Subject: Self-loading robot for a cleanroom

We run carriers between process stations in a semiconductor plant, class 100 (ISO 5). People push them on carts today, which costs time and brings particles. We need a driverless mobile robot with a storage cabinet that picks up and sets down the carriers by itself.

It takes two carriers at once, each 270 x 320 mm, up to 300 mm tall and 15 kg. At a station a carrier rests on the outer 20 mm of its two 320 mm sides, with 80 mm free below it. The carriers' undersides are 500 to 850 mm above the floor, and the middle of a carrier ends up at least 320 mm outside the vehicle's side. A carrier must not fall out if the vehicle is knocked, and the vehicle must not tip during a transfer.

The aisles allow 1000 mm length, 700 mm width and 1600 mm height, with everything fitted. The floor takes an empty vehicle of up to 260 kg and has dips of up to 8 mm. We want at least 1.2 m/s and an eight-hour shift on one charge, with charging at a dock or by cable. Supply on board is 48 V.

People share the aisles. The vehicle must sense a standing leg 70 mm thick and a person lying down (a 200 mm test body) before it touches them. If it dies in an aisle, two people must be able to roll it away.

We would build about 50 a year ourselves. We are a small robot maker with a machine and sheet-metal shop and two fitters. Press tools and injection moulds will not pay at this number; a small, simple mould might. Price should sit in the middle of the market.

---

## What the carriers and the aisle ask for

Two carriers weigh 30 kg. With about 233 kg of vehicle, the drives move 263 kg. Lift and frame are reckoned with both carriers fully out, though only one goes out at a time. The worst case for the wheels' grip is a stop at full speed.

With a vehicle 600 mm wide and the carrier stowed 55 mm in front of the centreline, a reach of 320 mm needs 300 + 320 − 55 = 565 mm of stroke. I take 600.

## Where two carriers can go

| Choice | Taken | Rejected | Why it loses |
|---|---|---|---|
| Lanes | side by side on one lifting deck | one above the other | 300 mm of carrier, 44 of fork and 20 of play put the upper seat 364 mm above the lower one. The lower seat stops at 455, so the upper cannot go below 819; stations start at 500 |
| Opening | long side | end | the lanes' arm posts span 680 mm; with 30 mm frame posts that is 740, against 700 allowed |
| Lift guides | a tower at each end | one mast behind | the carriers' lever grows from 655 to about 935 mm, and the deck's weight hangs on it too |
| Reach | two moving stages of 300 mm | one slide | a 500 mm rail less 191 mm of carriages gives 309 mm |
| Drive wheels | sprung, between four castors | rigid | over an 8 mm dip a rigid wheel hangs in the air |

The cabinet is 900 mm long. Bumpers make the width 600, and the stop button on the roof makes the height 1440.

## Wheels that keep their grip

Each 150 mm wheel sits on a 16:1 hub gearbox in a milled swing arm. A spring of 348 N acts 283 mm from the pivot and the wheel 168 mm from it: 348 × 283/168 = 586 N. The module's own weight brings that to about 650 N. The wheel moves 10 mm each way. The pivot lies 31 mm below the axle, so braking hardly lifts the frame.

- **Need:** 263 kg × 0.5 m/s² + 2% rolling drag = 183 N.
- **Given:** 0.95 N m × 16 × 0.9 = 13.7 N m a wheel, or 365 N for two. The gearbox is rated at 50 N m; the peak is 41.
- **Speed:** 3000/16 rpm on 150 mm gives 1.47 m/s.
- **Stop:** 21 N m a wheel gives 560 N, or 0.51 m from full speed. In reverse it takes 280 × 44/168 = 73 N off each wheel, so the floor must give a friction of 280/577 = 0.49.

Without power the spring brakes stay shut. A wing screw in each arm's tail therefore lifts the braked wheel, and the robot rolls on its castors.

## A deck hung between two towers

Four size 20 rails and two 20 x 10 ball screws carry the deck through 500 mm. One servo turns both screws by 2:1 belts, so the ends stay level.

- **Need:** 35 kg of deck, 11 of forks and 30 of carriers: 746 N.
- **Given:** 1.27 N m × 2 × 2π/0.010 m × 0.85 = about 1350 N.
- **Twist with both forks out:** carriers 193 N m, stages about 50. Each of the four blocks takes 61 N m, a couple of 0.9 kN over its 65 mm steel body; it is rated at 21.2 kN.

A switch edge under the deck's front stops the lift on an arm laid over the sill.

## Forks that fit under a carrier

The stages run on 12 mm rails on the sides of upright bars, which keeps the stack 44 mm high under the carrier. The fork is 218 mm wide and the station leaves 230, so 6 mm remains on each side.

A 12 x 4 ball screw moves the middle stage. Three gears between two racks double the travel. The drive limits the fork to 100 N, which asks 200 N of the nut; the motor gives 430. At full stroke a front carriage on the fixed rail bears 147 × 550/156/2 = 260 N from the carrier, against 2.84 kN.

Two slides in one lane would fight each other. The slide beside the screw is therefore dowelled as the datum; the other floats on its screws and is tightened after the stage has run to both ends.

Only one fork goes out at a time, since with both out the vehicle could lean. The computer sends a fork out only while the other's switch reads in, and the safety controller takes the torque off forks and lift if both read out.

## Keeping a carrier in

Four pads with tapered lips hold its ends, and side guides reach 18 mm up its flanks. Two arms close each lane in front. The fork blocks their way down, so they open upward by 130°. An arm's weight needs 0.04 N m; its gear motor gives 1.

A carrier pushing outward pulls an arm along its axis, and the set screw on the motor's shaft alone would have to resist. A strap on the post therefore reaches over the arm's front, 0.5 mm off it so that nothing rubs. A knock of 2 g puts 150 N on each arm; 27 mm above the strap's foot that bends its 24 x 4 mm section with 63 MPa, about a quarter of what the aluminium bears.

## Seeing people

A scanner at the middle of each end looks through a slot 205 to 229 mm above the floor. The spring rods reach 197 mm, so a lower all-round slot would cut through the wheel modules. The bars inside the slot lie flush between the pillars, which leaves a blind wedge that hides a 51 mm circle at most, less than a leg. The wheels get torque only with both forks in.

## What 50 a year means for the pieces

| Pieces | Material | Process | What it asks of the shape |
|---|---|---|---|
| Chassis plates, webs, wings | steel S235 | laser, bend, weld | tabs in slots; castor seats and pillar tops milled after welding |
| Pillars | steel S235 | sawn bar | faced and tapped in the chassis |
| Lower covers | steel DC01 | laser, bend | steel for the magnets that hold them |
| End fascias | PA12 | printed | halves, to fit the printer |
| Cabinet frame | 6063 profile | sawn, tapped | screws in slots |
| Skins, roof | aluminium 5052 | laser; end skins bent | flat, or two parallel bends |
| Deck, backplates, top plate | aluminium 6061 | routed tooling plate | rail grooves in one set-up |
| Fork bars, blocks, arms and their straps | aluminium 6061 | milled | one bar for left and right |
| Wheel rings, treads | aluminium 6061, TPU | turned; moulded on | the one small mould |
| Load pads | acetal | milled | low wear, dissipative grade |
| Arm sleeves | stainless 420 | turned | pressed in |

Servos, gearboxes, rails, screws, belts, gears, scanners, drives and the battery are bought.

## Power and moving cables

A 48 V, 30 Ah pack feeds a fused power board; two stop relays in series cut the drives. Dock contacts and a charging socket both reach the pack ahead of the isolator; a flat robot is charged through the socket, since the dock's relay needs a live safety controller. Cables to the deck run in a closed corrugated conduit that rolls in a loop behind it and keeps its wear particles inside.

The pack has 13 × 6 lithium-ion cells of 3.6 V and 5 Ah, or 1404 Wh. Set 22 mm apart, they take 286 x 132 mm of its 296 x 214 mm case. They burn more readily than iron phosphate, so the case is steel and the pack's protection watches their temperature. Dock and cable must stop charging at 54.6 V.

## Built on the bench, closed last

1. Weld, mill and coat the chassis; fit wheel modules and castors.
2. Fit and wire the lower bay while it is open, then shelf, tray and electronics.
3. Fit top plate, cabinet floor and posts, then the two bench-built lift towers.
4. Level both ends, lay and tension the belts, and guard them.
5. Slide in the finished deck and hang it by eight screws.
6. Close roof, skins, fascias and covers.

For service, the lower covers pull off their magnets, the battery slides out at the front, and each scanner slides out after four screws. An M10 screw through each backplate bears the raised deck during a belt change.

## Check against the brief

| Target | Verdict |
|---|---|
| Two carriers, 15 kg each, 300 mm tall | met; 378 mm free under the lintel at full height |
| Undersides at 500 to 850 mm | met; seats travel from 455 to 955 |
| 80 mm free below | met; the fork needs about 60 with its lips under the carrier |
| 320 mm outside the side | met; 355 from the bumper's face |
| 1000 x 700 x 1600 mm | width and height met, 600 and 1440; the length is 900 now, but low scanners 76 deep and bumpers of 10 make it 790 + 2 × 86 = 962, to be checked with their mounts |
| 260 kg empty | estimated at 210 to 233; to be weighed |
| 1.2 m/s | met; 1.47 |
| 8 mm dips | met for driving, with 10 mm of droop. A wheel 8 mm down bears 188 N less, so a stop in reverse asks a friction of 280/389 = 0.72 there; the softer springs named under tipping bring that to 0.58, still to be tested |
| Eight hours | to be tested; 110 W × 8 h = 880 of 1404 Wh. Two more scanners of 6 W make it 976, which leaves 53 W for the screw brakes; an iron phosphate pack of 960 Wh would fall short, and the bay has no room for a larger one |
| 48 V, charged at a dock or by cable | met; contacts in one side, a socket at the rear |
| No tipping | to be tested; at the lighter estimate of 210 kg, 383 N m holds, about the castors' nearest contact line. Both forks out would tip with 166 and the wheels' springs with 650 × (0.456 − 0.064) = 255, together 421, which could lean the vehicle slightly until the far spring relaxes. So only one fork goes out at a time: 83 and 255 make 338, under 383 on a level floor; a double transfer takes longer. With the far castors in an 8 mm dip the far spring, squeezed by 42 mm as fitted, adds 8 × 348/42 × (283/168)² = 188 N at the wheel, or 86 N m. That makes 424, so the lean returns there. The wheels' springs must get under half their rate at the same 348 N, which adds less than 43 and stays under 383; their room has to be worked out, and the lean must be tested there |
| Carrier held in a knock | to be tested |
| Standing leg | to be tested; the blind wedge hides 51 mm, the leg is 70 |
| Lying person | **missed**: the scan passes above a 200 mm body and only the bumper meets it. The site's risk assessment must cover this. Each end must get a second safety scanner that looks out well below 200 mm. Battery and castors leave it no room behind the front cover, so it must stand outside, over a bumper brought forward; a mount that still lets cover and battery out has to be worked out |
| Rolled away without power | to be tested; the side covers must come off first |
| Class 100 | to be tested |
| Middle price | not costed |

Other weak spots:

- Nothing senses a broken lift belt, and the brake then holds only one screw. Each screw must get its own spring brake, which closes when the two screws turn unequally; how far an end drops first has to be tested. The brake goes above the head bearing, so the cross rail there must move up.
- The robot must dock within 6 mm sideways; what its reader and drives reach has to be measured at a station before release.

The model that follows doesn't have these changes yet. Release waits for:

- the low scanners
- the screw brakes
- the softer wheel springs
- the docking measurement

design.py (build123d, millimetres) builds the pieces and their assembly, and ends with product, the parts list, where each made piece names the folder of its shop programs. Its other words: bodies: what moves as one, the first standing still; joins: how the copies of a body hold; joints: a tree, each at 0 in the pose drawn; stops: copies that meet at the end of a range; couples: gears, screws, belts and cables; rolls: how it runs on the floor; springs: their two ends; order: each copy with the way it comes from, and how far; show: about six seconds of the product at work; along: threaded on before the wire is fixed; carries: the load of its use; yearly: how many are made in a year; spec: the ratings, loads, sizes and flows of such a product; drives: what moves each axis; tools: tool points with their payload; harnesses: wires and cables with their ends, holds and runs, cut to length. Part 1 of 6:

FILE: design.py
"""Cleanroom mobile robot: a differential-drive base under a cabinet with a lift deck, two telescopic forks and four retaining arms."""

import math
from contextlib import contextmanager

from build123d import *


# ---------------------------------------------------------------- base, outside
BASE_L, BASE_W, BASE_R = 790, 580, 15
SHEET = 1.5  # covers, fascias and skins; also their inside bend radius
SEAM_X, SEAM = 345, 0.6  # where side and end covers meet, and the gap there
COVER_Z, COVER_PLAY = 38, 0.5
SHELF_Z, SHELF_T = 201, 4
SLOT_H = 24  # the scan slot
TRAY_T, TRAY_INSET = 4, 3
SHELF_TOP = SHELF_Z + SHELF_T
TRAY_Z = SHELF_TOP + SLOT_H
TRAY_TOP = TRAY_Z + TRAY_T
FASCIA_X, FASCIA_KNEE, FASCIA_NECK, FASCIA_H, FASCIA_INSET = 365, 54, 68, 81.5, 8
FASCIA_WALL = 3
TOP_Z, TOP_T = 303, 12
BUMPER_Z, BUMPER_H, BUMPER_T, BUMPER_X = 54, 37, 10, 332
WINDOW_X, WINDOW_Z, WINDOW_W, WINDOW_H = 149, 118, 34, 128
WINDOW_LAP, WINDOW_T = 6, 3
BUTTON_Y, BUTTON_Z = 125, 274
MARKER_Y, MARKER_Z, MARKER_L, MARKER_H = 237, 243, 70, 4
LIGHT_GAP, LIGHT_L, LIGHT_W, LIGHT_H, LIGHT_Y = 36, 325, 26, 7, 288
SIDE_LEDGE, END_LEDGE, COVER_TAB = 42, 23, 25  # the covers' flanges
SIDE_TABS, END_TAB_W = (95, 205), 220
NOSE_Z = SHELF_Z - COVER_PLAY - SHEET  # the covers hang on noses of the chassis, and magnets hold them in
MAGNET_AT, MAGNET_HOLES = (242, 215), [(-24, 9.4), (24, 9.4)]  # x at the sides, y at the ends
BUMPER_SCREWS, BUMPER_LEAD = (-250, -95, 95, 250), 72
SIDE_FASCIA_SCREWS, END_FASCIA_SCREWS = (-330, -110, 110, 330), (30, 250)
LIGHT_SCREWS, LIGHT_SCREW_Y, STRIP_Y = (42, 283), 21, 9.5  # from the diffuser's end and outer edge

# ---------------------------------------------------------------- chassis
FLOOR_Z, FLOOR_T = COVER_Z + SHEET + COVER_PLAY, 6
FLOOR_TOP = FLOOR_Z + FLOOR_T
FLOOR_L, FLOOR_W, SPINE_W, WAIST_L = 778, 568, 246, 470  # a cross that leaves the castors room
TAB_L, TAB_H, TAB_PLAY = 14, 4, 0.2  # tabs in slots locate the parts for welding
WEB_Y, WEB_T, WEB_TABS = 115, 4, (-330, -110, 110, 330)
WEB_H = SHELF_Z - FLOOR_TOP
PILLAR, PILLAR_X = 30, 185
PILLAR_Y = WEB_Y + PILLAR / 2
WING_X = PILLAR_X + PILLAR / 2
WING_W, WING_LEDGE, WING_TABS, WING_SCREW_X, WING_SCREW_PITCH = 130, (34, 72), (-51.5, 51.5), 24, 50
WING_Y = WEB_Y + PILLAR + WING_W / 2
CASTOR_X, CASTOR_Y, CASTOR_H, CASTOR_D, CASTOR_TRAIL, CASTOR_HOLES = 326, 221, 100, 75, 25, 64
CASTOR_PLATE_T, CASTOR_PLATE_INSET = 8, SHEET + 1  # the plates back the covers' corners against a knock
CASTOR_SEAT, CASTOR_TAB_X = 1, 350  # the four seats are milled level after welding
FIXTURE_HOLES = [(225, 140), (250, 245), (320, 145)]  # the welded chassis is screwed to the mill's fixture by these
CASTOR_PLATE_Z = CASTOR_H - CASTOR_SEAT
CASTOR_PLATE_TOP = CASTOR_PLATE_Z + CASTOR_PLATE_T
BRIDGE_W, BRIDGE_T, BRIDGE_NOSE, BRIDGE_TABS = 60, 6, (40, 116), (-48, -12)
LIDAR_X, LIDAR_Z, LIDAR_HEAD, LIDAR_BODY, LIDAR_HOLES = 340, 146.5, 60, (76, 80), (60, 98)
BATTERY_X, BATTERY_L, BATTERY_W, BATTERY_H = 198, 296, 214, 90  # it slides out under the front scanner
STRAP_W, STRAP_T, STRAP_FOOT, STRAP_LIP, STRAP_STOP = 50, 2, 26, 24, 25  # the battery's clamp and stop
STRAP_HOLES = (BATTERY_L + 32, 26)
BATTERY_PAD = (20, 50, 4.5)  # 6 thick before it is squeezed
SERVICE_X, SERVICE_Y, SERVICE_Z, SERVICE_OPENING = 361, 200, 154, (138, 62, 6)  # the switch panel, set back in the rear cover
SERVICE_W, SERVICE_H, SERVICE_T, SERVICE_FOOT, SERVICE_FEET = 160, 90, 3, 24, [(-16, -70), (-16, 70)]
ISOLATOR_Y, INLET_Y, RELEASE_Y, ISOLATOR_D, ISOLATOR_HOLES = -38, 18, 51, 50, 66  # from the panel's middle
SERVICE_WAY = (-245, SERVICE_Z)  # its leads pass the web here
COLLAR_T, COLLAR_PLAY = 10, 1  # its bars lie flush between the pillars: the scanners' blind wedge outside holds 51, less than a 70 leg
CORE_L, CORE_W = 2 * (WING_X - COLLAR_T), 2 * (WEB_Y + PILLAR - COLLAR_T)  # the core inside the scan slot
COLLAR_SIDE_SCREWS, COLLAR_END_SCREWS = (-140, 140), (-104, 104)
PILLAR_WAY = (PILLAR + 4, PILLAR + 4, 2)  # through shelf and tray
LIDAR_NOTCH = LIDAR_HEAD + 2  # open to the shelf's end: with the end cover off and four screws out, a scanner slides out
INSERT_L, INSERT_SCREWS = 35, [(-13, -20), (-13, 20)]  # the end cover carries the piece that closes the notch
TRAY_WELL = (240, 264, 15)  # way for the lift motor and the looms
PORT_Y, PORT_SCREWS = 259, (-12, 12)  # reader and charge block
CONTACT_W, CONTACT_H, CONTACT_T, CONTACT_PITCH, CONTACT_SCREWS = 24, 50, 4, 64, 30

# ---------------------------------------------------------------- wheel modules
WHEEL_D, WHEEL_W, TREAD_T, TRACK = 150, 36, 6, 520
AXLE_Z = WHEEL_D / 2
HUB_D, HUB_PCD, HUB_SCREWS, GEARBOX_PCD, WHEEL_RATIO = 92, 108, 8, 76, 16
SWING_Y, SWING_T, SWING_L, SWING_BOSS, SWING_H = WING_Y, 30, 168, 98, 32
PIVOT_Z = -31  # below the axle, so that braking hardly jacks the frame up
KEY_ANGLE, KEY_DEPTH = 67.5, 15  # the way of the key to the sun's set screw
KEY_WAY = (math.cos(math.radians(KEY_ANGLE)), 0, math.sin(math.radians(KEY_ANGLE)))
SWING_TRAVEL = 10  # each way at the wheel
SPRING_X, TAIL_H, SPRING_L, SPRING_D, SPRING_WIRE = 115, 15, 68, 38, 4
SPRING_FREE, SPRING_COILS = 110, 8  # 348 N as fitted; each wheel bears 650 N, which leaves the castors 980 N when empty
SEAT_T, SEAT_SPIGOT, SEAT_BORE = 3, (20, 6), 16  # the spring's lower seat, and its hole in the arm's tail
SPRING_Z = TAIL_H + SEAT_T
TAIL_TRAVEL, ROD_L, ROD_UNDER, DROOP_STOP = 17.6, 165, 8, (8.2, 32, 4.5)
JACK_X, JACK_L, JACK_GAP = 70, 60, 16  # a wing screw in the tail, its tip this far over the floor plate
PIVOT_D, BUSH_D, PIVOT_BLOCK_T, PIVOT_BLOCK_H, PIVOT_BLOCK_BACK = 16, 18, 20, 48, 10
PIVOT_SCREW_Z, PIVOT_DOWEL_Z = (13, 38), 25.5  # above the pivot
PIVOT_BLOCK_Y = SWING_T / 2 + 1.1 + PIVOT_BLOCK_T / 2
PIVOT_FACE = SWING_L + WEB_T - WING_X
SERVO_60 = dict(flange=60, spigot=50, circle=70, shaft=14, key=5)  # 60 mm servo flange
SERVO_40 = dict(flange=40, spigot=30, circle=46, shaft=8, key=3)  # 40 mm servo flange
SERVO_SHAFT_L, WHEEL_MOTOR_L, LIFT_MOTOR_L, FORK_MOTOR_L = 30, 135, 145, 105

# ---------------------------------------------------------------- cabinet
CABINET_L, CABINET_W, CABINET_R, HEIGHT = 900, 590, 20, 1365
CABINET_Z, CABINET_FLOOR_T, ROOF_T = TOP_Z + TOP_T, 6, 2
FRAME_Z, FRAME_TOP = CABINET_Z + CABINET_FLOOR_T, HEIGHT - ROOF_T
FRAME_H = FRAME_TOP - FRAME_Z
PROFILE, PROFILE_LIP, PROFILE_CORE = 30, 2.1, 6.8  # 30 x 30 profile, slot 8
POST_X, POST_Y = 403, 278
LONG_RAIL_L, END_RAIL_L = 2 * POST_X - PROFILE, 2 * POST_Y - PROFILE
OPENING_W = 772
SKIN_SCREWS = [23 + 249 * k for k in range(5)]
SKIN_W = 2 * POST_Y + PROFILE + 3 * SHEET  # the rear return laps over the back skin
BACK_SCREWS = (-135, 135)
ROOF_SCREWS = [(0, -POST_Y), (0, POST_Y), (-POST_X, 0), (POST_X, 0)]  # in the middle of each top rail; four more go into the posts
CABINET_BOLTS = [(x, y) for x in (-300, 0, 300) for y in (-165, 165)]
CABINET_DOWELS = [(-340, -120), (340, 120)]
FEED_HOLES, FEED_D = [(-225, 238), (300, 238)], 40
HANDOVER_AT, SOUNDER_AT, STOP_AT, AERIAL_AT = (110, -185), (165, 10), (235, 52), (262, 150)

# ---------------------------------------------------------------- lift
LIFT_STROKE = 500
TOWER_TOP, BACKPLATE_W, BACKPLATE_T = 1095, 580, 8
BACKPLATE_X = POST_X + PROFILE / 2
BACKPLATE_SCREWS = (60, 280, 500, 720)  # above the cabinet floor
PANEL_SCREWS = (25, 215)
LIFT_RAIL_Y, LIFT_RAIL_Z, LIFT_RAIL_L = 200, 730, 660
LIFT_RAIL_SEAT, FORK_RAIL_SEAT, SEAT_PLAY = 1, 0.8, 0.04  # every rail lies in a milled groove
RAIL_20 = dict(width=20, height=17.5, waist=14.6, pitch=60, hole=6, head=9.5, sink=8.5,
               top=30, gap=4.6, block_w=44, block_l=92.2, steel_l=65.2, holes=(50, 32), thread=5, deep=6)  # size 20, long block
RAIL_12 = dict(width=12, height=8, waist=10, pitch=25, hole=3.5, head=6, sink=4.5,
               top=13, gap=3, block_w=27, block_l=34.7, steel_l=21.7, holes=(15, 20), thread=3, deep=3.5)  # miniature size 12
SCREW_X, SCREW_D, SCREW_LEAD, SCREW_Z, SCREW_L = 392, 20, 10, 392, 655
SCREW_JOURNAL, SCREW_END, SCREW_BEARING, NUT_PCD = 15, 12, 32, 47
FOOT_BLOCK_H, HEAD_BLOCK_H, BLOCK_W, BLOCK_SCREWS, CAP_SCREWS, CAP_T = 22, 20, 84, (-34, -22, 22, 34), (34, 30), 3
HEAD_BLOCK_Z = TOWER_TOP - PROFILE - HEAD_BLOCK_H
LIFT_MOTOR_Y, MOTOR_PLATE, MOTOR_PLATE_T, MOTOR_PLATE_SCREWS = 61, (130, 136), 6, (104, 104)
LIFT_PULLEY_Z, LIFT_BELT_STEP, LIFT_TEETH = 328, 16, (20, 40)  # HTD 5M
IDLER_X, IDLER_Y, IDLER_SLIDE = 120, -41, 10  # tight with a 975 belt; the slide takes belts from 968 to 983
IDLER_PLATE, IDLER_SCREWS = (30, 112), 70
BELT_W, TRACK_W = 9, 10
LIFT_GUARD_W, LIFT_GUARD_H, LIFT_GUARD_FOOT, LIFT_GUARD_SCREWS = 276, 38.5, 17, [(x, y) for x in (60, 330) for y in (-148, 148)]
HTD_5M = dict(pitch=5, under=0.57, back=1.2, groove=3)
HTD_3M = dict(pitch=3, under=0.38, back=0.8, groove=1.8)
CHEEK_X, CHEEK_T, CHEEK_L, CHEEK_H, CHEEK_SCREWS = 356, 12, 450, 119, (-125, -45, 45, 125)
NUT_PLATE_L, NUT_PLATE_W, NUT_PLATE_T = 336, 48, 18  # behind the cheek; it carries the ball nut, and the deck hangs under it
HANGER_X, HANGER_Y, DECK_END = 375, (-155, -75, 75, 155), 381  # the deck's screws; its ends pass inside the ball screws
SERVICE_STOP = (-90, 800)  # an M10 screw, put in here, bears the raised nut plate while a belt is changed
SPACER_T, SPACER_H, LIFT_BLOCK_H = 21, 66, 48  # the block's middle above the deck
CHEEK_SINK = 3

# ---------------------------------------------------------------- deck and lanes; a lane's x counts from its middle, z from the deck's top
DECK_TOP, DECK_T, DECK_W, DECK_FRONT, DECK_REAR = 411, 10, 696, -288, 255
BEAM_Y, BEAM_L, BEAM_W, BEAM_H, BEAM_SCREWS = (-195, 195), 720, 20, 40, (-345, -292, -56, 56, 292, 345)
EDGE_W, EDGE_H = 20, 40  # the black switch edge under the deck's front: it gives 20 after switching, and the lift stops in 8
EDGE_Y = DECK_FRONT + EDGE_W / 2
EDGE_SCREWS, EDGE_THREAD, EDGE_SOCKET = (-290, -175, -60, 60, 175, 290), 8, 17
LANE_X = 175
LOAD_W, LOAD_L, LOAD_Y, LOAD_PLAY = 270, 320, -55, (2, 1)  # the carrier: its middle, and its play on each side in x and y
STAGE_FRONT, STAGE_L, PLATE_FRONT = -283, 500, -243
STAGE_REAR, STAGE_MID = STAGE_FRONT + STAGE_L, STAGE_FRONT + STAGE_L / 2
STAGE_STROKE = 300  # each of the two moving stages
FIXED_X, FIXED_H = 58, 31
BAR_T, BAR_Z, RAIL_Z = 9, 4, 18.5
BAR_STEP = BAR_T - FORK_RAIL_SEAT + RAIL_12["top"]
MIDDLE_X, OUTER_X = FIXED_X + BAR_STEP, FIXED_X + 2 * BAR_STEP
MIDDLE_Z = RAIL_Z + RAIL_12["block_w"] / 2  # the middle plate and the fork bars' shoulders rest on the carriages
MIDDLE_W, MIDDLE_T, MIDDLE_FRONT, FORK_Z, FORK_T, FORK_SHOULDER = 170, 4, -255, 37, 5, 1
KEEL_X, KEEL_Z = (12, 51), 23  # the middle plate's keel carries it past the upper rack
CATCH_AT, CATCH_GROOVE, CATCH_DEPTH = (43, 205), 9, 5.5  # a screw head in a blind groove ends the fork's travel
FORK_BLOCKS = (39, 195)
MIDDLE_SCREWS, MIDDLE_EAR = (-277, -247, -95, 5, 155), 13
FIXED_SCREWS, FIXED_DOWELS, FORK_SCREWS = (-260, -215, -80, 140), (-240, 170), (-180, -85, 5, 70)
# The slide beside the ball screw is the lane's datum: dowelled to the deck, with countersunk screws in both plates. The other slide, the nut block,
# the nut and the end block float on their screws, and are tightened after the stage has been run to both ends.
DATUM, FLOATING = -1, 1
FLOAT_HOLE, FLOAT_SINK, NUT_PLAY, DOWEL_SLOT = 4.8, (9, 2), 0.5, 6.5  # ISO 273 coarse, for M4: 0.4 each way
TINE_GAP, TINE_ROOT = 110, -80
PAD_X, PAD_W, PAD_SEAT, PAD_LIP, PAD_TAPER, PAD_PITCH = 82, 50, (20, 2), (22, 16), 8, 20  # seat and lip as length and height
GEAR_TEETH, GEAR_W, GEAR_BOSS, GEAR_X, GEAR_Y, GEAR_RISE = 20, 10, 1, 23, 22, 2.5  # module 1; 200 MPa at the root at peak force
RACK_H, RACK_SINK, RACK_TEETH, RACK_LEAD, RACK_SCREWS = 10, 6, 99, 2, (20, 157, 294)  # the lower rack is sunk in the deck
RACK_L = RACK_TEETH * math.pi
GEAR_STEP = math.sqrt(GEAR_TEETH ** 2 - GEAR_RISE ** 2)
GEARS = [(GEAR_Y - k * GEAR_STEP, RACK_H - RACK_SINK - 1 + GEAR_TEETH / 2 + k * GEAR_RISE) for k in range(3)]
LOW_RACK_Y, HIGH_RACK_Y = GEARS[0][0] + RACK_LEAD * math.pi - RACK_L, GEARS[2][0] - RACK_LEAD * math.pi
CARRIER_L, CARRIER_T, CARRIER_H, CARRIER_PITCH = 80, 12, 26, 66
CARRIER_X, CARRIER_Y = GEAR_X - GEAR_W / 2 - GEAR_BOSS - 0.1 - CARRIER_T / 2, GEARS[1][0]
CARRIER_SCREWS = [CARRIER_Y + s * CARRIER_PITCH / 2 for s in (-1, 1)]
SPINDLE_X, SPINDLE_Z, SPINDLE_D, SPINDLE_LEAD, SPINDLE_NUT, SPINDLE_PCD = -28, 16.5, 12, 4, 24, 32
NUT_BLOCK_Y, NUT_BLOCK_L, NUT_BLOCK_W, NUT_BLOCK_SCREWS, NUT_BLOCK_ROWS = 170, 30, 48, 36, 16
STOP_T, END_BLOCK_T, END_BLOCK_DOWELS = 3, 16, [(-9, -12), (9, -12)]
END_BLOCK_Y = NUT_BLOCK_Y - STAGE_STROKE - STOP_T
DRIVE_PLATE_Y, DRIVE_PLATE_T, DRIVE_PLATE_X, DRIVE_PLATE_H = STAGE_REAR + STOP_T, 10, (-142, -2), 137
DRIVE_PLATE_SCREWS, DRIVE_PLATE_DOWELS, DRIVE_PLATE_TOP_SCREWS, KEEPER_R = (-130, -85, -56), (-115, -11), (-80, -20), 17
FORK_TEETH, FORK_BELT_L, FORK_MOTOR_X = 20, 315, -115  # HTD 3M
FORK_CENTRES = (FORK_BELT_L - FORK_TEETH * HTD_3M["pitch"]) / 2
FORK_BELT_ANGLE = math.degrees(math.acos((FORK_MOTOR_X - SPINDLE_X) / FORK_CENTRES))
FORK_MOTOR_Z = SPINDLE_Z + FORK_CENTRES * math.sin(math.radians(FORK_BELT_ANGLE))
HOME_SENSOR_Z, HOME_SENSOR_GAP, LOAD_SENSOR_X, LOAD_SENSOR_Z = 25, 2, -120, 62
INTERLOCK, INTERLOCK_SCREWS, INTERLOCK_SEAT, INTERLOCK_SOCKET = (36, 18, 18), 22, 11.5, 7  # safety switch and transponder: the fork is in
INTERLOCK_X, INTERLOCK_Z, INTERLOCK_GAP = -25, 54, 3
TRANSPONDER_Y = DRIVE_PLATE_Y - INTERLOCK[2] - INTERLOCK_GAP - INTERLOCK[1] / 2
FORK_GUARD_W, FORK_GUARD_H, FORK_GUARD_SEAT, FORK_GUARD_SCREWS = 30, 26.5, 23.5, (40, 85)  # the screws count along the belt
GUIDE_T, GUIDE_H, GUIDE_BEVEL = 8, 62, 2  # they reach 18 above the carrier's underside
GUIDE_X = LOAD_W / 2 + LOAD_PLAY[0] + GUIDE_T / 2
ENTRY_X, ENTRY_Y, ENTRY_L, ENTRY_FLARE, ENTRY_SCREWS = GUIDE_X + 1, -285, 42, 12, (10, 32)  # they gather a carrier that is 11 aside
GUIDE_Y, GUIDE_L, GUIDE_SCREWS = -210, 425, (45, 210, 375)
ARM_X, ARM_Y, ARM_Z, ARM_L, ARM_W, ARM_T, ARM_ANGLE = 153, -238, 155, 130, 21, 8, 40
SLEEVE_D, SLEEVE_L, SLEEVE_BORE, SLEEVE_COLLAR, SLEEVE_PRESS, SLEEVE_PLAY = 10, 23, 6, (13, 1.5), 0.04, 0.06
ARM_POST_Y, ARM_POST_W, ARM_POST_T, ARM_POST_H = -228, 24, 16, 170
ARM_POST_SCREWS, ARM_MOTOR_PCD, ARM_MOTOR_L, BARRIER_Z, BARRIER_SCREWS = 14, 17, 82, 94, 25.4
BARRIER_T, BARRIER_LENS = 20, 15.5  # the beam passes in front of the closed arms
ARM_SENSOR, ARM_SENSOR_SCREWS = (22, 16, 7), 15
ARM_STRAP_Z, ARM_STRAP_L, ARM_STRAP_FOOT, ARM_STRAP_T, ARM_STRAP_PLAY, ARM_STRAP_PITCH = 112, 51, 16, 4, 0.5, 13  # its foot stays clear of the closed arm
DECK_HOLES, DECK_HOLE = [(-339, -90), (339, -90), (0, 165)], (18, 32, 8)
HOOD_L, HOOD_Y, HOOD_D, HOOD_H = 350, 150, 105, 105
DECK_WAY_AT, DECK_WAY = (10, 180), (60, 46, 10)  # the cable way through the deck tray
DECK_TRAY_T, HOOD_FOOT, HOOD_SCREWS = 5, 20, (374, 70)
DECK_PILLARS, DECK_PILLAR_D, DECK_PILLAR_THREAD = [(-125, 240), (-45, 225)], 14, (4, 12)
CONDUIT_X, CONDUIT_R, CONDUIT_Y, CONDUIT_D = -210, 105, 274, 24
CLAMP_L, CLAMP_W, CLAMP_T, CLAMP_SCREWS, CONDUIT_FOOT_Z = 60, 30, 20, 44, 420

# ---------------------------------------------------------------- electrics: place, turn, size, and sockets as (plug, across, height)
PLUGS = {"XT60": (15.5, 8.2, 2), "XT30": (10.2, 5.2, 2), "Mini-Fit 2x2": (9.6, 9.6, 9), "Mini-Fit 2x5": (22.2, 9.6, 9), "RJ45": (13.5, 13, 2), "SMA": (8, 8, 2),
         **{f"Micro-Fit 2x{n}": (3 * n + 0.9, 6.9, 6) for n in range(2, 8)}}
UNITS = {  # on the tray, the sockets lie where a hand reaches them through the fascias' openings
    "Wheel drive": ((-225, 0, FLOOR_TOP), 90, (150, 100, 45), dict(
        near=("Mini-Fit 2x5", -55, 26), speed=("Micro-Fit 2x4", -28, 26), control=("Micro-Fit 2x4", -5, 26), supply=("XT60", 22, 26), far=("Mini-Fit 2x5", 55, 26))),
    "Lift drive": ((-50, 207, TRAY_TOP), -90, (110, 80, 40), dict(
        motor=("Mini-Fit 2x5", -34, 22), supply=("XT60", 4, 22), control=("Micro-Fit 2x3", 36, 22))),
    "Converter": ((-255, -228, TRAY_TOP), 180, (130, 80, 38), dict(power=("Mini-Fit 2x2", 45, 20))),
    "Safety controller": ((20, -180, TRAY_TOP), 0, (180, 70, 45), {
        **{name: (f"Micro-Fit 2x{n}", 21 * (k - 3.5), 14 + k % 2 * 17) for k, (name, n) in enumerate(
            [("rear bumper", 2), ("rear lidar", 4), ("speed", 4), ("bus", 7), ("stop", 2), ("limits", 3), ("front lidar", 4), ("front bumper", 2)])},
        "inputs": ("Micro-Fit 2x6", -10.5, 14)}),
    "Computer": ((235, 0, TRAY_TOP), 90, (170, 100, 50), {
        name: (plug, 23 * (k - 3), 24) for k, (name, plug) in enumerate(
            [("reader", "RJ45"), ("rear lidar", "RJ45"), ("front lidar", "RJ45"), ("battery", "Micro-Fit 2x2"), ("aerial", "SMA"), ("roof", "Micro-Fit 2x3"), ("bus", "Micro-Fit 2x2")])}),
    "Fork drive": ((125, 203, DECK_TOP + DRIVE_PLATE_H + DECK_TRAY_T), -90, (76, 46, 85), dict(
        left=("Micro-Fit 2x5", -24, 30), supply=("Micro-Fit 2x4", 0, 60), right=("Micro-Fit 2x5", 24, 45))),
}
UNIT_EAR, UNIT_EAR_T = 12, 2.5  # the screws end 0.5 inside the tray, clear of the collar
POWER_BOARD, POWER_BOARD_AT = (120, 200), (-285, 0)
IO_BOARD, IO_BOARD_AT, DECK_BOARD_AT = (130, 80), (70, 220), (-90, 200)
BOARD_T, BOARD_EDGE, STANDOFF = 1.6, 5, 8
BUS_PINS, STO_PINS, WHEEL_PINS = ["GND", "CANH", "CANL"], ["STO1", "STO2"], ["WHEEL_STO1", "WHEEL_STO2", "RELEASE1", "RELEASE2"]
FORK_PINS, EDGE_PINS = [["SAFETY_24V", f"FORK{n}_A", "GND", f"FORK{n}_B"] for n in (1, 2)], ["EDGE_A", "EDGE_B"]
POWER_PINS = {
    "J1": ["GND", "+48V"], "J2": ["GND", "CHARGE"], "J3": ["GND", "WHEELS"], "J4": ["GND", "LIFT"], "J5": ["CONVERTER", "GND", "+24V", "GND"],
    "J6": ["DECK_48V", *BUS_PINS, *STO_PINS, "DECK_24V", "DECK_24V", *BUS_PINS, "ARM_24V"],
    "J7": ["SAFETY_24V", *BUS_PINS, *STO_PINS, *WHEEL_PINS, "STOP1", "STOP2", "PRECHARGE", "DOCK"],
    "J8": ["PC_24V", *BUS_PINS], "J9": ["AUX_24V", *BUS_PINS, "AUX_24V", "GND"], "J10": ["AUX_24V", *BUS_PINS, *STO_PINS],
    "J11": ["AUX_24V", *BUS_PINS, *WHEEL_PINS], "J12": ["GND", "CABLE", "PILOT"], "J13": ["GND", "PACK"],
    "J14": ["SAFETY_24V", "KEY_ON", "SAFETY_24V", "KEY_OFF"], "J15": [*FORK_PINS[0], *FORK_PINS[1], *EDGE_PINS],
    "J16": ["FEEDBACK", "DOCK_OPEN", "DOCK_SENSE", "UNPLUGGED", "KEY_ON", "KEY_OFF", *FORK_PINS[0][1::2], *FORK_PINS[1][1::2], *EDGE_PINS],
}
IO_INPUTS = 6  # on each field socket

CLEAR = {2.5: 2.9, 3: 3.4, 4: 4.5, 5: 5.5, 6: 6.6, 8: 9, 10: 11}  # ISO 273, medium
PITCH = {2.5: 0.45, 3: 0.5, 4: 0.7, 5: 0.8, 6: 1, 8: 1.25, 10: 1.5}  # ISO 261, coarse
CLINCH_HOLE = 5.4
PRESS, BUSH_PRESS = 0.02, 0.06  # the interference of bearings and dowels, and of plastic bushes
PEG_D, PEG_L, PEG_OUT = 4, 12, 5  # the small dowels, ISO 2338
UP, DOWN, RIGHT, LEFT, BACK, FRONT = (0, 0, 1), (0, 0, -1), (1, 0, 0), (-1, 0, 0), (0, 1, 0), (0, -1, 0)
SIDES = (-1, 1)
CUT = Mode.SUBTRACT
STANDING = (Align.CENTER, Align.CENTER, Align.MIN)


# ================================================================ features
def seat(point, way=UP, across=None):
    """A place whose z points along way."""
    across = across or next(axis for axis, part in zip((RIGHT, BACK, UP), way) if abs(part) < 1e-6)
    return Plane(origin=point, x_dir=across, z_dir=way).location


def grid(a, b):
    return [(i * a / 2, j * b / 2) for i in SIDES for j in SIDES]


def circle_of(d, count, start=0):
    return [(d / 2 * math.cos(a), d / 2 * math.sin(a)) for a in (math.radians(start + 360 * k / count) for k in range(count))]


def turned(points):
    """The points, and the same for the other side of the robot."""
    return [(s * x, s * y) for s in (1, -1) for x, y in points]


def both_lanes(points):
    return [(s * LANE_X + x, y) for s in SIDES for x, y in points]


def level(points, z=0):
    return [(x, y, z) for x, y in points]


def block(x0, x1, y0, y1, z0, z1, mode=Mode.ADD):
    with Locations(((x0 + x1) / 2, (y0 + y1) / 2, (z0 + z1) / 2)):
        Box(abs(x1 - x0), abs(y1 - y0), abs(z1 - z0), mode=mode)


def bosses(d, length, points, way=UP, mode=Mode.ADD):
    with Locations(*[seat(p, way) for p in points]):
        Cylinder(d / 2, length, align=STANDING, mode=mode)


def disc(d, z0, z1, mode=Mode.ADD):
    bosses(d, z1 - z0, [(0, 0, z0)], mode=mode)


def holes(d, depth, points, way=UP):
    bosses(d, depth, points, way, CUT)


def tapped(size, depth, points, way=UP):
    """Blind threads, drilled three pitches deeper."""
    holes(size, depth, points, way)
    holes(size - PITCH[size], depth + 3 * PITCH[size], points, way)


def dowelled(points, way=UP, fit=PRESS, depth=PEG_OUT):
    """Blind, reamed holes for the small dowels."""
    holes(PEG_D + fit, depth + 1, points, way)
    holes(PEG_D - 0.2, depth + 2, points, way)


def countersunk(size, depth, points, way=DOWN):
    """Through holes for ISO 10642 heads."""
    holes(CLEAR[size], depth, points, way)
    with Locations(*[seat(p, way) for p in points]):
        Cone(1.12 * size, size / 2, 0.62 * size, align=STANDING, mode=CUT)


def float_holes(depth, points):
    """Coarse through holes with sunk seats for M4 button heads."""
    holes(FLOAT_HOLE, depth, points, DOWN)
    holes(*FLOAT_SINK, points, DOWN)


def dowel_slot(x, y, along):
    """The box of a blind slot in a foot, in which a small dowel bears only crosswise."""
    w, d = (DOWEL_SLOT if part else PEG_D + PRESS for part in along[:2])
    return x - w / 2, x + w / 2, y - d / 2, y + d / 2, 0, PEG_OUT + 1


def lead_in(d, points, way, size=0.5):
    with Locations(*[seat(p, way) for p in points]):
        Cone(d / 2 + size, d / 2, size, align=STANDING, mode=CUT)


def patch(x0, x1, y0, y1, r=0, mode=Mode.ADD):
    with Locations(((x0 + x1) / 2, (y0 + y1) / 2)):
        if r:
            RectangleRounded(abs(x1 - x0), abs(y1 - y0), r, mode=mode)
        else:
            Rectangle(abs(x1 - x0), abs(y1 - y0), mode=mode)


def slots(points, w, h):
    """Takes tabs of that size."""
    with Locations(*points):
        Rectangle(w + 2 * TAB_PLAY, h + 2 * TAB_PLAY, mode=CUT)


def pocket(box, r=0):
    """Cuts the box (x0, x1, y0, y1, z0, z1) out, with round corners in plan."""
    with BuildSketch(Plane.XY.offset(box[4])) as plan:
        patch(*box[:4], r)
    extrude(plan.sketch, amount=box[5] - box[4], mode=CUT)


def bent_section(plane, corners, t, r):
    """The section of a bent sheet, from the corners of its middle line and its inside radius."""
    points = [Vector(*p) for p in corners]
    normals = [Vector(a.Y - b.Y, b.X - a.X).normalized() for a, b in zip(points, points[1:])]
    mitres = [normals[0], *[(a + b) / (1 + a.dot(b)) for a, b in zip(normals, normals[1:])], normals[-1]]
    left, right = ([p + m * (s * t / 2) for p, m in zip(points, mitres)] for s in (1, -1))
    with BuildSketch(plane) as section:
        Polygon(*right, *left[::-1], align=None)
        for k in range(1, len(points) - 1):
            inner, outer = (left[k], right[k]) if normals[k - 1].cross(normals[k]).Z > 0 else (right[k], left[k])
            fillet(section.vertices().sort_by_distance(inner)[0], r)
            fillet(section.vertices().sort_by_distance(outer)[0], r + t)
    return section.sketch


def unit_seat(name):
    at, turn, _, _ = UNITS[name]
    return Pos(*at) * Rot(0, 0, turn)


def unit_holes(name):
    w, d, _ = UNITS[name][2]
    return grid(w + UNIT_EAR, d - 20)


def unit_screws(name):
    return [tuple((unit_seat(name) * Pos(x, y)).position)[:2] for x, y in unit_holes(name)]


def magnet_seats(side):
    """The catches of the side cover and of the end cover, on a front castor plate."""
    return [Pos(MAGNET_AT[0], side * (BASE_W / 2 - SHEET)) * Rot(0, 0, 90 + 90 * side), Pos(BASE_L / 2 - SHEET, side * MAGNET_AT[1]) * Rot(0, 0, 90)]


def entry_seat(side):
    return Pos(side * ENTRY_X, ENTRY_Y + ENTRY_L) * Rot(0, 0, side * ENTRY_FLARE) * Pos(0, -ENTRY_L)


def board_holes(size, at=(0, 0)):
    w, d = size[0] - 2 * BOARD_EDGE, size[1] - 2 * BOARD_EDGE
    return [(at[0] + x, at[1] + y) for x, y in grid(w, d) + ([(-w / 2, 0), (w / 2, 0)] if d > 150 else [])]


def io_pins(side):
    """One field socket of the IO board: two bridges with their encoders, and its inputs."""
    ports = [net for n in (2 * side + 1, 2 * side + 2) for net in (f"OUT{n}A", f"OUT{n}B", "+3V3", "GND", f"ENC{n}A", f"ENC{n}B")]
    return ports + [net for n in range(1, IO_INPUTS + 1) for net in ("+24V", f"IN{IO_INPUTS * side + n}", "GND")]


def rail_holes(size, length):
    count = int((length - 10) // size["pitch"]) + 1
    return [(k - (count - 1) / 2) * size["pitch"] for k in range(count)]


PILLARS = grid(2 * PILLAR_X, 2 * PILLAR_Y)
WING_SCREWS = [(x, y + s * WING_SCREW_PITCH / 2) for x, y in grid(2 * (WING_X + WING_SCREW_X), 2 * WING_Y) for s in SIDES]
COLLAR_SCREWS = turned([(x, (CORE_W + COLLAR_T) / 2) for x in COLLAR_SIDE_SCREWS] + [((CORE_L + COLLAR_T) / 2, y) for y in COLLAR_END_SCREWS])
DIFFUSER_SCREWS = turned([(s * (LIGHT_GAP / 2 + x), LIGHT_SCREW_Y - LIGHT_Y) for s in SIDES for x in LIGHT_SCREWS])
STRAP_SCREWS = [(BATTERY_X + x, y) for x, y in grid(*STRAP_HOLES)]
PORT_FEET = turned([(WINDOW_X + x, -PORT_Y) for x in PORT_SCREWS])
PIVOT_SCREWS = [(s * PIVOT_BLOCK_Y, z) for s in SIDES for z in PIVOT_SCREW_Z]
PIVOT_DOWELS = [(s * PIVOT_BLOCK_Y, PIVOT_DOWEL_Z) for s in SIDES]
LIFT_NUT_SCREWS = [(SCREW_X + x, y) for x, y in circle_of(NUT_PCD, 4, 45)]
HANGER_SCREWS = [(HANGER_X, y) for y in HANGER_Y]
ENTRY_FEET = [tuple((entry_seat(s) * Pos(0, y)).position)[:2] for s in SIDES for y in ENTRY_SCREWS]
FLOATING_FEET = [(FLOATING * FIXED_X, y) for y in FIXED_SCREWS] + [(SPINDLE_X + s * NUT_BLOCK_SCREWS / 2, END_BLOCK_Y - END_BLOCK_T / 2) for s in SIDES]
LANE_FEET = {
    "datum bar": [(DATUM * FIXED_X, y) for y in FIXED_SCREWS],
    "rack": [(GEAR_X, LOW_RACK_Y + y) for y in RACK_SCREWS],
    "drive plate": [(x, DRIVE_PLATE_Y + DRIVE_PLATE_T / 2) for x in DRIVE_PLATE_SCREWS],
    "guides": [(s * GUIDE_X, GUIDE_Y + y) for s in SIDES for y in GUIDE_SCREWS],
    "posts": [(s * ARM_X + k * ARM_POST_SCREWS / 2, ARM_POST_Y + ARM_POST_T / 2) for s in SIDES for k in SIDES],
}
LANE_DOWELS = ([(DATUM * FIXED_X, y) for y in FIXED_DOWELS] + [(SPINDLE_X + x, END_BLOCK_Y + y) for x, y in END_BLOCK_DOWELS]
               + [(x, DRIVE_PLATE_Y + DRIVE_PLATE_T / 2) for x in DRIVE_PLATE_DOWELS])
DECK_DOWELS = both_lanes(LANE_DOWELS)
INTERLOCK_HOLES = [INTERLOCK_X + s * INTERLOCK_SCREWS / 2 for s in SIDES]
DECK_TRAY_SCREWS = DECK_PILLARS + [(LANE_X + x, DRIVE_PLATE_Y + DRIVE_PLATE_T / 2) for x in DRIVE_PLATE_TOP_SCREWS]
HOOD_FEET = [(x, HOOD_Y + HOOD_D / 2 + y) for x, y in grid(*HOOD_SCREWS)]
CONDUIT_END_X = CONDUIT_X + 2 * CONDUIT_R


# ================================================================ chassis
def make_floor_plate():
    with BuildPart() as plate:
        with BuildSketch() as plan:
            Rectangle(FLOOR_L, SPINE_W)
            Rectangle(WAIST_L, FLOOR_W)
            for s in SIDES:
                patch(WEB_T - WING_X, JACK_X - 12, s * (SWING_Y - 38), s * (SWING_Y + 38), mode=CUT)  # swing arm and its pivot
                patch(-SWING_L - 14, 21 - SWING_L, s * (SWING_Y - 43), s * (SWING_Y + 43), mode=CUT)  # ends of the pivot pin
                patch(-85, 85, s * (SWING_Y + 20), s * FLOOR_W, mode=CUT)  # wheel
                patch(-47, 34, s * 20, s * FLOOR_W, mode=CUT)  # the motor comes from below
            fillet(plan.vertices(), 1.5)
            slots([(x, s * (WEB_Y - WEB_T / 2)) for x in WEB_TABS for s in SIDES], TAB_L, WEB_T)
            slots([(x, y + tab) for x, y in grid(2 * WING_X - WEB_T, 2 * WING_Y) for tab in WING_TABS], WEB_T, TAB_L)
            slots(PILLARS, PILLAR, PILLAR)
        extrude(amount=FLOOR_T)
        holes(4, FLOOR_T, level(unit_screws("Wheel drive")))
        holes(6, FLOOR_T, level(STRAP_SCREWS))
        holes(8, FLOOR_T, [(SPRING_X, s * SWING_Y, 0) for s in SIDES])
        holes(CLEAR[5], FLOOR_T, level(PORT_FEET))
    return plate.part


def make_web():
    end = FLOOR_L / 2
    with BuildPart() as web:
        with BuildSketch(Plane.XZ) as side:
            patch(-end, end, 0, NOSE_Z - FLOOR_TOP)
            chamfer(side.vertices().group_by(Axis.Y)[-1], 3)
            patch(END_LEDGE + 2 - BASE_L / 2, BASE_L / 2 - END_LEDGE - 2, 0, WEB_H)
            for x in WEB_TABS:
                patch(x - TAB_L / 2, x + TAB_L / 2, -TAB_H, 0)
            patch(-46, 46, -20, 78, 12, CUT)  # arch over the motor
            for s in SIDES:
                patch(s * 70, s * 155, 70, WEB_H - 14, 12, CUT)  # cable ways
                slots([(s * (CASTOR_TAB_X + end) / 2, CASTOR_PLATE_Z + CASTOR_PLATE_T / 2 - FLOOR_TOP)], end - CASTOR_TAB_X, CASTOR_PLATE_T)
                slots([(s * (LIDAR_X + x), LIDAR_Z - BRIDGE_T / 2 - FLOOR_TOP) for x in BRIDGE_TABS], TAB_L, BRIDGE_T)
            with Locations((SERVICE_WAY[0], SERVICE_WAY[1] - FLOOR_TOP)):
                Circle(FEED_D / 2, mode=CUT)
        extrude(amount=WEB_T / 2, both=True)
    return web.part


def make_pillar():
    with BuildPart() as pillar:
        Box(PILLAR, PILLAR, TOP_Z - FLOOR_Z, align=STANDING)
        tapped(10, 22, [(0, 0, TOP_Z - FLOOR_Z)], DOWN)
    return pillar.part


def make_wing():
    m, ledge, relief = WEB_T / 2, WING_LEDGE[1] / 2, WEB_H - 3 * WEB_T
    with BuildPart() as wing:
        with BuildSketch(Plane.YZ) as face:
            patch(-WING_W / 2, WING_W / 2, 0, NOSE_Z - FLOOR_TOP)
            chamfer(face.vertices().group_by(Axis.Y)[-1], 3)
            patch(-ledge - WEB_T, ledge + WEB_T, relief, WEB_H, mode=CUT)
            for y in WING_TABS:
                patch(y - TAB_L / 2, y + TAB_L / 2, -TAB_H, 0)
            slots([(y, CASTOR_PLATE_Z + CASTOR_PLATE_T / 2 - FLOOR_TOP) for y in WING_TABS], TAB_L, CASTOR_PLATE_T)
        extrude(amount=-WEB_T)
        extrude(bent_section(Plane.XZ, [(-m, relief), (-m, WEB_H - m), (WING_LEDGE[0], WEB_H - m)], WEB_T, WEB_T), amount=ledge, both=True)
        holes(4, WEB_T, [(WING_SCREW_X, s * WING_SCREW_PITCH / 2, WEB_H) for s in SIDES], DOWN)
    return wing.part


def make_pivot_wing():
    """A rear wing, which also carries a swing arm's pivot."""
    pivot = AXLE_Z + PIVOT_Z - FLOOR_TOP
    with BuildPart() as wing:
        add(make_wing())
        holes(CLEAR[8], WEB_T, [(0, y, pivot + z) for y, z in PIVOT_SCREWS], LEFT)
        holes(PEG_D + PRESS, WEB_T, [(0, y, pivot + z) for y, z in PIVOT_DOWELS], LEFT)
    return wing.part


CASTOR_PLATE_EDGE = (BASE_L / 2 - CASTOR_PLATE_INSET, BASE_W / 2 - CASTOR_PLATE_INSET)
CASTOR_SEATS = {s: (CASTOR_X - 48, CASTOR_PLATE_EDGE[0] + 8, s * (CASTOR_Y - 48), s * (CASTOR_PLATE_EDGE[1] + 8), 0, CASTOR_SEAT) for s in SIDES}


def castor_plate(side):
    """About the robot's middle, for a front corner."""
    with BuildPart() as plate:
        with BuildSketch() as plan:
            patch(WING_X, CASTOR_PLATE_EDGE[0], side * WEB_Y, side * CASTOR_PLATE_EDGE[1])
            fillet(plan.vertices().sort_by_distance((0, 0))[-1], BASE_R - CASTOR_PLATE_INSET)
            patch(CASTOR_TAB_X, CASTOR_PLATE_EDGE[0], side * WEB_Y, side * (WEB_Y - TAB_H))
            for y in WING_TABS:
                patch(WING_X - TAB_H, WING_X, side * WING_Y + y - TAB_L / 2, side * WING_Y + y + TAB_L / 2)
        extrude(amount=CASTOR_PLATE_T)
        pocket(CASTOR_SEATS[side], 8)
        holes(CLEAR[8], CASTOR_PLATE_T, [(x, side * y, 0) for x, y in FIXTURE_HOLES])
        holes(8, CASTOR_PLATE_T, [(CASTOR_X + x, side * CASTOR_Y + y, 0) for x, y in grid(CASTOR_HOLES, CASTOR_HOLES)])
        holes(3, CASTOR_PLATE_T, [(catch * Pos(x, y)).position for catch in magnet_seats(side) for x, y in MAGNET_HOLES])
        if side > 0:
            holes(5, CASTOR_PLATE_T, [(SERVICE_X + x, SERVICE_Y + y, 0) for x, y in SERVICE_FEET])
    return plate.part


def make_castor_plate():
    return castor_plate(1)


def make_castor_plate_mirrored():
    return castor_plate(-1)


def make_lidar_bridge():
    """Welded between the webs, which it holds apart; about the scanner's axis."""
    end = WEB_Y - WEB_T
    with BuildPart() as bridge:
        with BuildSketch() as plan:
            patch(-BRIDGE_W, 0, -end, end)
            patch(0, BRIDGE_NOSE[0], -BRIDGE_NOSE[1] / 2, BRIDGE_NOSE[1] / 2)
            fillet([v for v in plan.vertices() if abs(v.Y) < end - 1], 5)
            for x in BRIDGE_TABS:
                patch(x - TAB_L / 2, x + TAB_L / 2, -end - TAB_H, end + TAB_H)
        extrude(amount=BRIDGE_T)
        holes(5, BRIDGE_T, level(grid(*LIDAR_HOLES)))
    return bridge.part


def make_battery_clamp():
    """About the battery's middle; its lip presses a pad on the battery's top."""
    m, end, high = STRAP_T / 2, BATTERY_L / 2, BATTERY_H + BATTERY_PAD[2]
    corners = [(end - STRAP_LIP, high + m), (end + m, high + m), (end + m, m), (end + STRAP_FOOT, m)]
    with BuildPart() as clamp:
        extrude(bent_section(Plane.XZ, corners, STRAP_T, STRAP_T), amount=STRAP_W / 2, both=True)
        holes(CLEAR[6], STRAP_T, level(grid(*STRAP_HOLES)[2:]))
    return clamp.part


def make_battery_stop():
    m, end = STRAP_T / 2, BATTERY_L / 2
    with BuildPart() as stop:
        extrude(bent_section(Plane.XZ, [(end + m, STRAP_STOP), (end + m, m), (end + STRAP_FOOT, m)], STRAP_T, STRAP_T), amount=STRAP_W, both=True)
        holes(CLEAR[6], STRAP_T, level(grid(*STRAP_HOLES)[2:]))
    return stop.part


def make_service_panel():
    """Carries the isolator, the charging socket and the brake release; x = 0 is its face."""
    m, z = SERVICE_T / 2, SERVICE_Z - CASTOR_PLATE_TOP
    with BuildPart() as panel:
        extrude(bent_section(Plane.XZ, [(-SERVICE_FOOT, m), (-m, m), (-m, SERVICE_H)], SERVICE_T, SERVICE_T), amount=SERVICE_W / 2, both=True)
        block(-SERVICE_FOOT, 0, 22 - SERVICE_W / 2, SERVICE_W / 2 - 22, 0, 2 * SERVICE_T + 1, CUT)  # clears the castor's screws
        holes(ISOLATOR_D + 1, SERVICE_T, [(0, ISOLATOR_Y, z)], LEFT)
        holes(4, SERVICE_T, [(0, ISOLATOR_Y + s * ISOLATOR_HOLES / 2, z) for s in SIDES], LEFT)
        holes(22.4, SERVICE_T, [(0, y, z) for y in (INLET_Y, RELEASE_Y)], LEFT)
        holes(CLEAR[5], SERVICE_T, level(SERVICE_FEET))
    return panel.part


CHARGE_FACE = BASE_W / 2 - PORT_Y - CONTACT_T
CHARGE_BACK = -5
CONTACTS = [WINDOW_Z - FLOOR_TOP + s * CONTACT_PITCH / 2 for s in SIDES]
CONTACT_STUDS = [z + s * CONTACT_SCREWS / 2 for z in CONTACTS for s in SIDES]

def make_charge_block():
    with BuildPart() as body:
        block(-22, 22, CHARGE_BACK, CHARGE_FACE, 0, WINDOW_Z + WINDOW_H / 2 + WINDOW_LAP - FLOOR_TOP)
        holes(CLEAR[4], CHARGE_FACE - CHARGE_BACK, [(0, CHARGE_FACE, z) for z in CONTACT_STUDS], FRONT)
        holes(9.5, 4, [(0, CHARGE_FACE, z) for z in CONTACT_STUDS], FRONT)  # for the nuts that clamp the studs to the contacts
        tapped(5, 16, [(x, 0, 0) for x in PORT_SCREWS])
    return body.part


def make_charge_contact():
    with BuildPart() as contact:
        Box(CONTACT_W, CONTACT_H, CONTACT_T, align=STANDING)
        countersunk(4, CONTACT_T, [(0, s * CONTACT_SCREWS / 2, CONTACT_T) for s in SIDES])
    return contact.part


# ================================================================ wheel modules
def make_swing_arm():
    """About the wheel's axle, which runs along y."""
    face = -SWING_T / 2
    with BuildPart() as arm:
        with BuildSketch(Plane.XZ) as side:
            Circle(SWING_BOSS / 2)
            SlotCenterPoint((-SWING_L / 2, PIVOT_Z / 2), (0, 0), SWING_H)
            patch(0, SPRING_X + GUIDE_FLANGE[0] / 2, 0, TAIL_H)
            fillet([v for v in side.vertices() if abs(math.hypot(v.X, v.Y) - SWING_BOSS / 2) < 0.01], 10)
        extrude(amount=SWING_T / 2, both=True)
        for d, x, z, bevel in ((SERVO_60["spigot"], 0, 0, 0.5), (BUSH_D, -SWING_L, PIVOT_Z, 1)):
            holes(d, SWING_T, [(x, face, z)], BACK)
            lead_in(d, [(x, face, z)], BACK, bevel)
            lead_in(d, [(x, -face, z)], FRONT, bevel)
        holes(CLEAR[8], SWING_T, [(x, face, z) for x, z in circle_of(GEARBOX_PCD, 4)], BACK)
        motor = circle_of(SERVO_60["circle"], 4, 45)
        holes(5 - PITCH[5], SWING_T, [(x, face, z) for x, z in motor], BACK)
        for s in SIDES:  # tapped from both sides, so that one arm serves left and right
            holes(5, 12, [(x, s * face, z) for x, z in motor], (0, s, 0))
        holes(SEAT_SPIGOT[0], TAIL_H, [(SPRING_X, 0, 0)])
        holes(8, TAIL_H, [(JACK_X, 0, 0)])
        holes(CLEAR[5], SWING_BOSS, [(0, 0, 0)], KEY_WAY)
    return arm.part


PIVOT_GRIP = 2 * PIVOT_BLOCK_Y + PIVOT_BLOCK_T
PIVOT_GAP = (PIVOT_FACE + PIVOT_BLOCK_BACK, SWING_H / 2, PIVOT_BLOCK_T - PIVOT_GRIP / 2, PIVOT_GRIP / 2 - PIVOT_BLOCK_T, -SWING_H / 2, PIVOT_BLOCK_H)


def make_pivot_block():
    """A clevis about the pivot, which runs along y; its back is dowelled to the rear wing."""
    with BuildPart() as body:
        block(PIVOT_FACE, SWING_H / 2, -PIVOT_GRIP / 2, PIVOT_GRIP / 2, -SWING_H / 2, PIVOT_BLOCK_H)
        pocket(PIVOT_GAP)
        holes(PIVOT_D, PIVOT_GRIP, [(0, -PIVOT_GRIP / 2, 0)], BACK)
        for s in SIDES:
            lead_in(PIVOT_D, [(0, -s * PIVOT_GRIP / 2, 0)], (0, s, 0))
        tapped(8, 14.5, [(PIVOT_FACE, y, z) for y, z in PIVOT_SCREWS], RIGHT)
        dowelled([(PIVOT_FACE, y, z) for y, z in PIVOT_DOWELS], RIGHT, -PRESS, PEG_L - PEG_OUT)
    return body.part


PIN_D, PIN_END, PIN_CHAMFER, PIN_HEAD = PIVOT_D - 0.04, 4, 0.8, (22, 3)
PIN_GROOVE = (15.2, 1.1, 0.2)  # diameter, width and play for a DIN 471 circlip, 16 x 1
SPRING_PILOT, SPIGOT_PLAY = (SPRING_D - 2 * SPRING_WIRE - 1, 4), 0.2  # a pilot centres each end coil
GUIDE_NOSE, GUIDE_FLANGE, ROD_BORE = (22, SPRING_L - SPRING_PILOT[1] - TAIL_TRAVEL), (SPRING_D + 2, 5), 8.5


def make_pivot_pin():
    with BuildPart() as pin:
        disc(PIN_HEAD[0], 0, PIN_HEAD[1])
        disc(PIN_D, -PIVOT_GRIP - PIN_END, 0)
        ends = pin.edges().filter_by(GeomType.CIRCLE).sort_by(Axis.Z)
        chamfer([ends[0], ends[-1]], PIN_CHAMFER)
        with BuildSketch(Plane.XY.offset(-PIVOT_GRIP - PIN_GROOVE[2])):
            Circle(PIVOT_D)
            Circle(PIN_GROOVE[0] / 2, mode=CUT)
        extrude(amount=-PIN_GROOVE[1], mode=CUT)
    return pin.part


def make_wheel_ring():
    with BuildPart() as ring:
        disc(WHEEL_D - 2 * TREAD_T, 0, WHEEL_W)
        disc(HUB_D, 0, WHEEL_W, CUT)
        chamfer(ring.edges().filter_by(GeomType.CIRCLE).group_by(SortBy.RADIUS)[0], 0.5)
        holes(CLEAR[5], WHEEL_W, level(circle_of(HUB_PCD, HUB_SCREWS)))
        holes(9.5, 13, level(circle_of(HUB_PCD, HUB_SCREWS), WHEEL_W), DOWN)
    return ring.part


def make_tread():
    with BuildPart() as tread:
        with BuildSketch(Plane.XZ) as section:
            rim, crown, shoulder = WHEEL_D / 2 - TREAD_T, WHEEL_D / 2, WHEEL_D / 2 - 0.3  # the crown is the mould's draft
            Polygon((rim, 0), (shoulder, 0), (crown, WHEEL_W / 2), (shoulder, WHEEL_W), (rim, WHEEL_W), align=None)
            fillet(section.vertices().group_by(Axis.X)[1], 3)
        revolve(axis=Axis.Z)
    return tread.part


def make_wheel_spring():
    with BuildPart() as spring:
        disc(SPRING_D, 0, SPRING_L)
        disc(SPRING_D - 2 * SPRING_WIRE, 0, SPRING_L, CUT)
    return spring.part


def make_spring_guide():
    """Seats the spring's top; its nose is the bump stop."""
    with BuildPart() as guide:
        disc(GUIDE_FLANGE[0], 0, GUIDE_FLANGE[1])
        disc(SPRING_PILOT[0], -SPRING_PILOT[1], 0)
        disc(GUIDE_NOSE[0], -GUIDE_NOSE[1], 0)
        chamfer(guide.edges().filter_by(GeomType.CIRCLE).sort_by(Axis.Z)[0], 0.5)
        disc(ROD_BORE, -GUIDE_NOSE[1], GUIDE_FLANGE[1], CUT)
    return guide.part


def make_spring_seat():
    """Sits in the arm's tail and seats the spring's foot; its bore swings clear of the rod."""
    top = SEAT_T + SPRING_PILOT[1]
    with BuildPart() as cup:
        disc(GUIDE_FLANGE[0], 0, SEAT_T)
        disc(SPRING_PILOT[0], SEAT_T, top)
        disc(SEAT_SPIGOT[0] - SPIGOT_PLAY, -SEAT_SPIGOT[1], 0)
        ends = cup.edges().filter_by(GeomType.CIRCLE).sort_by(Axis.Z)
        chamfer([ends[0], ends[-1]], 0.5)
        disc(SEAT_BORE, -SEAT_SPIGOT[1], top, CUT)
    return cup.part


# ================================================================ base, outside
def make_side_cover():
    """y = 0 is the outer face, z = 0 the lower edge."""
    m, high = SHEET / 2, NOSE_Z + SHEET - COVER_Z
    with BuildPart() as cover:
        section = bent_section(Plane.YZ, [(COVER_TAB, m), (m, m), (m, high - m), (SIDE_LEDGE, high - m)], SHEET, SHEET)
        extrude(section, amount=SEAM_X - SEAM / 2, both=True)
        for x0, x1 in ((-SEAM_X, -SIDE_TABS[1]), (-SIDE_TABS[0], SIDE_TABS[0]), (SIDE_TABS[1], SEAM_X)):  # room for wheel and castors
            block(x0, x1, 0, COVER_TAB, 0, 2 * SHEET, CUT)
        with BuildSketch(Plane.XZ):
            with Locations((WINDOW_X, WINDOW_Z - COVER_Z)):
                RectangleRounded(WINDOW_W, WINDOW_H, 2)
        extrude(amount=-SHEET, mode=CUT)
    return cover.part


def make_end_cover():
    """x = 0 is the outer face, z = 0 the lower edge."""
    m, high, side, seam = SHEET / 2, NOSE_Z + SHEET - COVER_Z, (BASE_W - SHEET) / 2, SEAM_X + SEAM / 2 - BASE_L / 2
    ledge, bumper = BASE_W / 2 - BASE_R - 8, BUMPER_Z + BUMPER_H / 2 - COVER_Z
    with BuildPart() as cover:
        plan = bent_section(Plane.XY.offset(2 * SHEET), [(seam, -side), (-m, -side), (-m, side), (seam, side)], SHEET, BASE_R - SHEET)
        extrude(plan, amount=high - 2 * SHEET)
        block(-SHEET, 0, -ledge - 2, ledge + 2, high - 4, high, CUT)  # bend reliefs
        extrude(bent_section(Plane.XZ, [(-m, high - 10), (-m, high - m), (-END_LEDGE, high - m)], SHEET, SHEET), amount=ledge, both=True)
        extrude(bent_section(Plane.XZ, [(-COVER_TAB, m), (-m, m), (-m, 10)], SHEET, SHEET), amount=END_TAB_W / 2, both=True)
        holes(CLEAR[4], SHEET, [(0, y, bumper) for y in BUMPER_SCREWS], LEFT)
        holes(14, SHEET, [(0, BUMPER_LEAD, bumper)], LEFT)
        holes(CLEAR[3], SHEET, level(INSERT_SCREWS, high), DOWN)
    return cover.part


def make_rear_cover():
    """The end cover with an opening in front of the switch panel"""
    with BuildPart() as cover:
        add(make_end_cover())
        with BuildSketch(Plane.YZ):
            with Locations((SERVICE_Y, SERVICE_Z - COVER_Z)):
                RectangleRounded(*SERVICE_OPENING)
        extrude(amount=-SHEET, mode=CUT)
    return cover.part


def make_window():
    with BuildPart() as pane:
        with BuildSketch():
            RectangleRounded(WINDOW_W + 2 * WINDOW_LAP, WINDOW_H + 2 * WINDOW_LAP, 3)
        extrude(amount=WINDOW_T)
    return pane.part


STRIP_HOLE_Y = 235


def make_shelf():
    with BuildPart() as shelf:
        with BuildSketch():
            RectangleRounded(BASE_L, BASE_W, BASE_R)
            Rectangle(CORE_L, CORE_W, mode=CUT)
            with Locations(*PILLARS):
                RectangleRounded(*PILLAR_WAY, mode=CUT)
            for s in SIDES:
                SlotCenterPoint((s * BASE_L / 2, 0), (s * LIDAR_X, 0), LIDAR_NOTCH, mode=CUT)
        extrude(amount=SHELF_T)
        holes(20, SHELF_T, level(turned([(0, STRIP_HOLE_Y)])))
        holes(CLEAR[4], SHELF_T, level(WING_SCREWS))
        holes(4, SHELF_T, level(COLLAR_SCREWS))
        holes(3, SHELF_T, level(DIFFUSER_SCREWS))
    return shelf.part
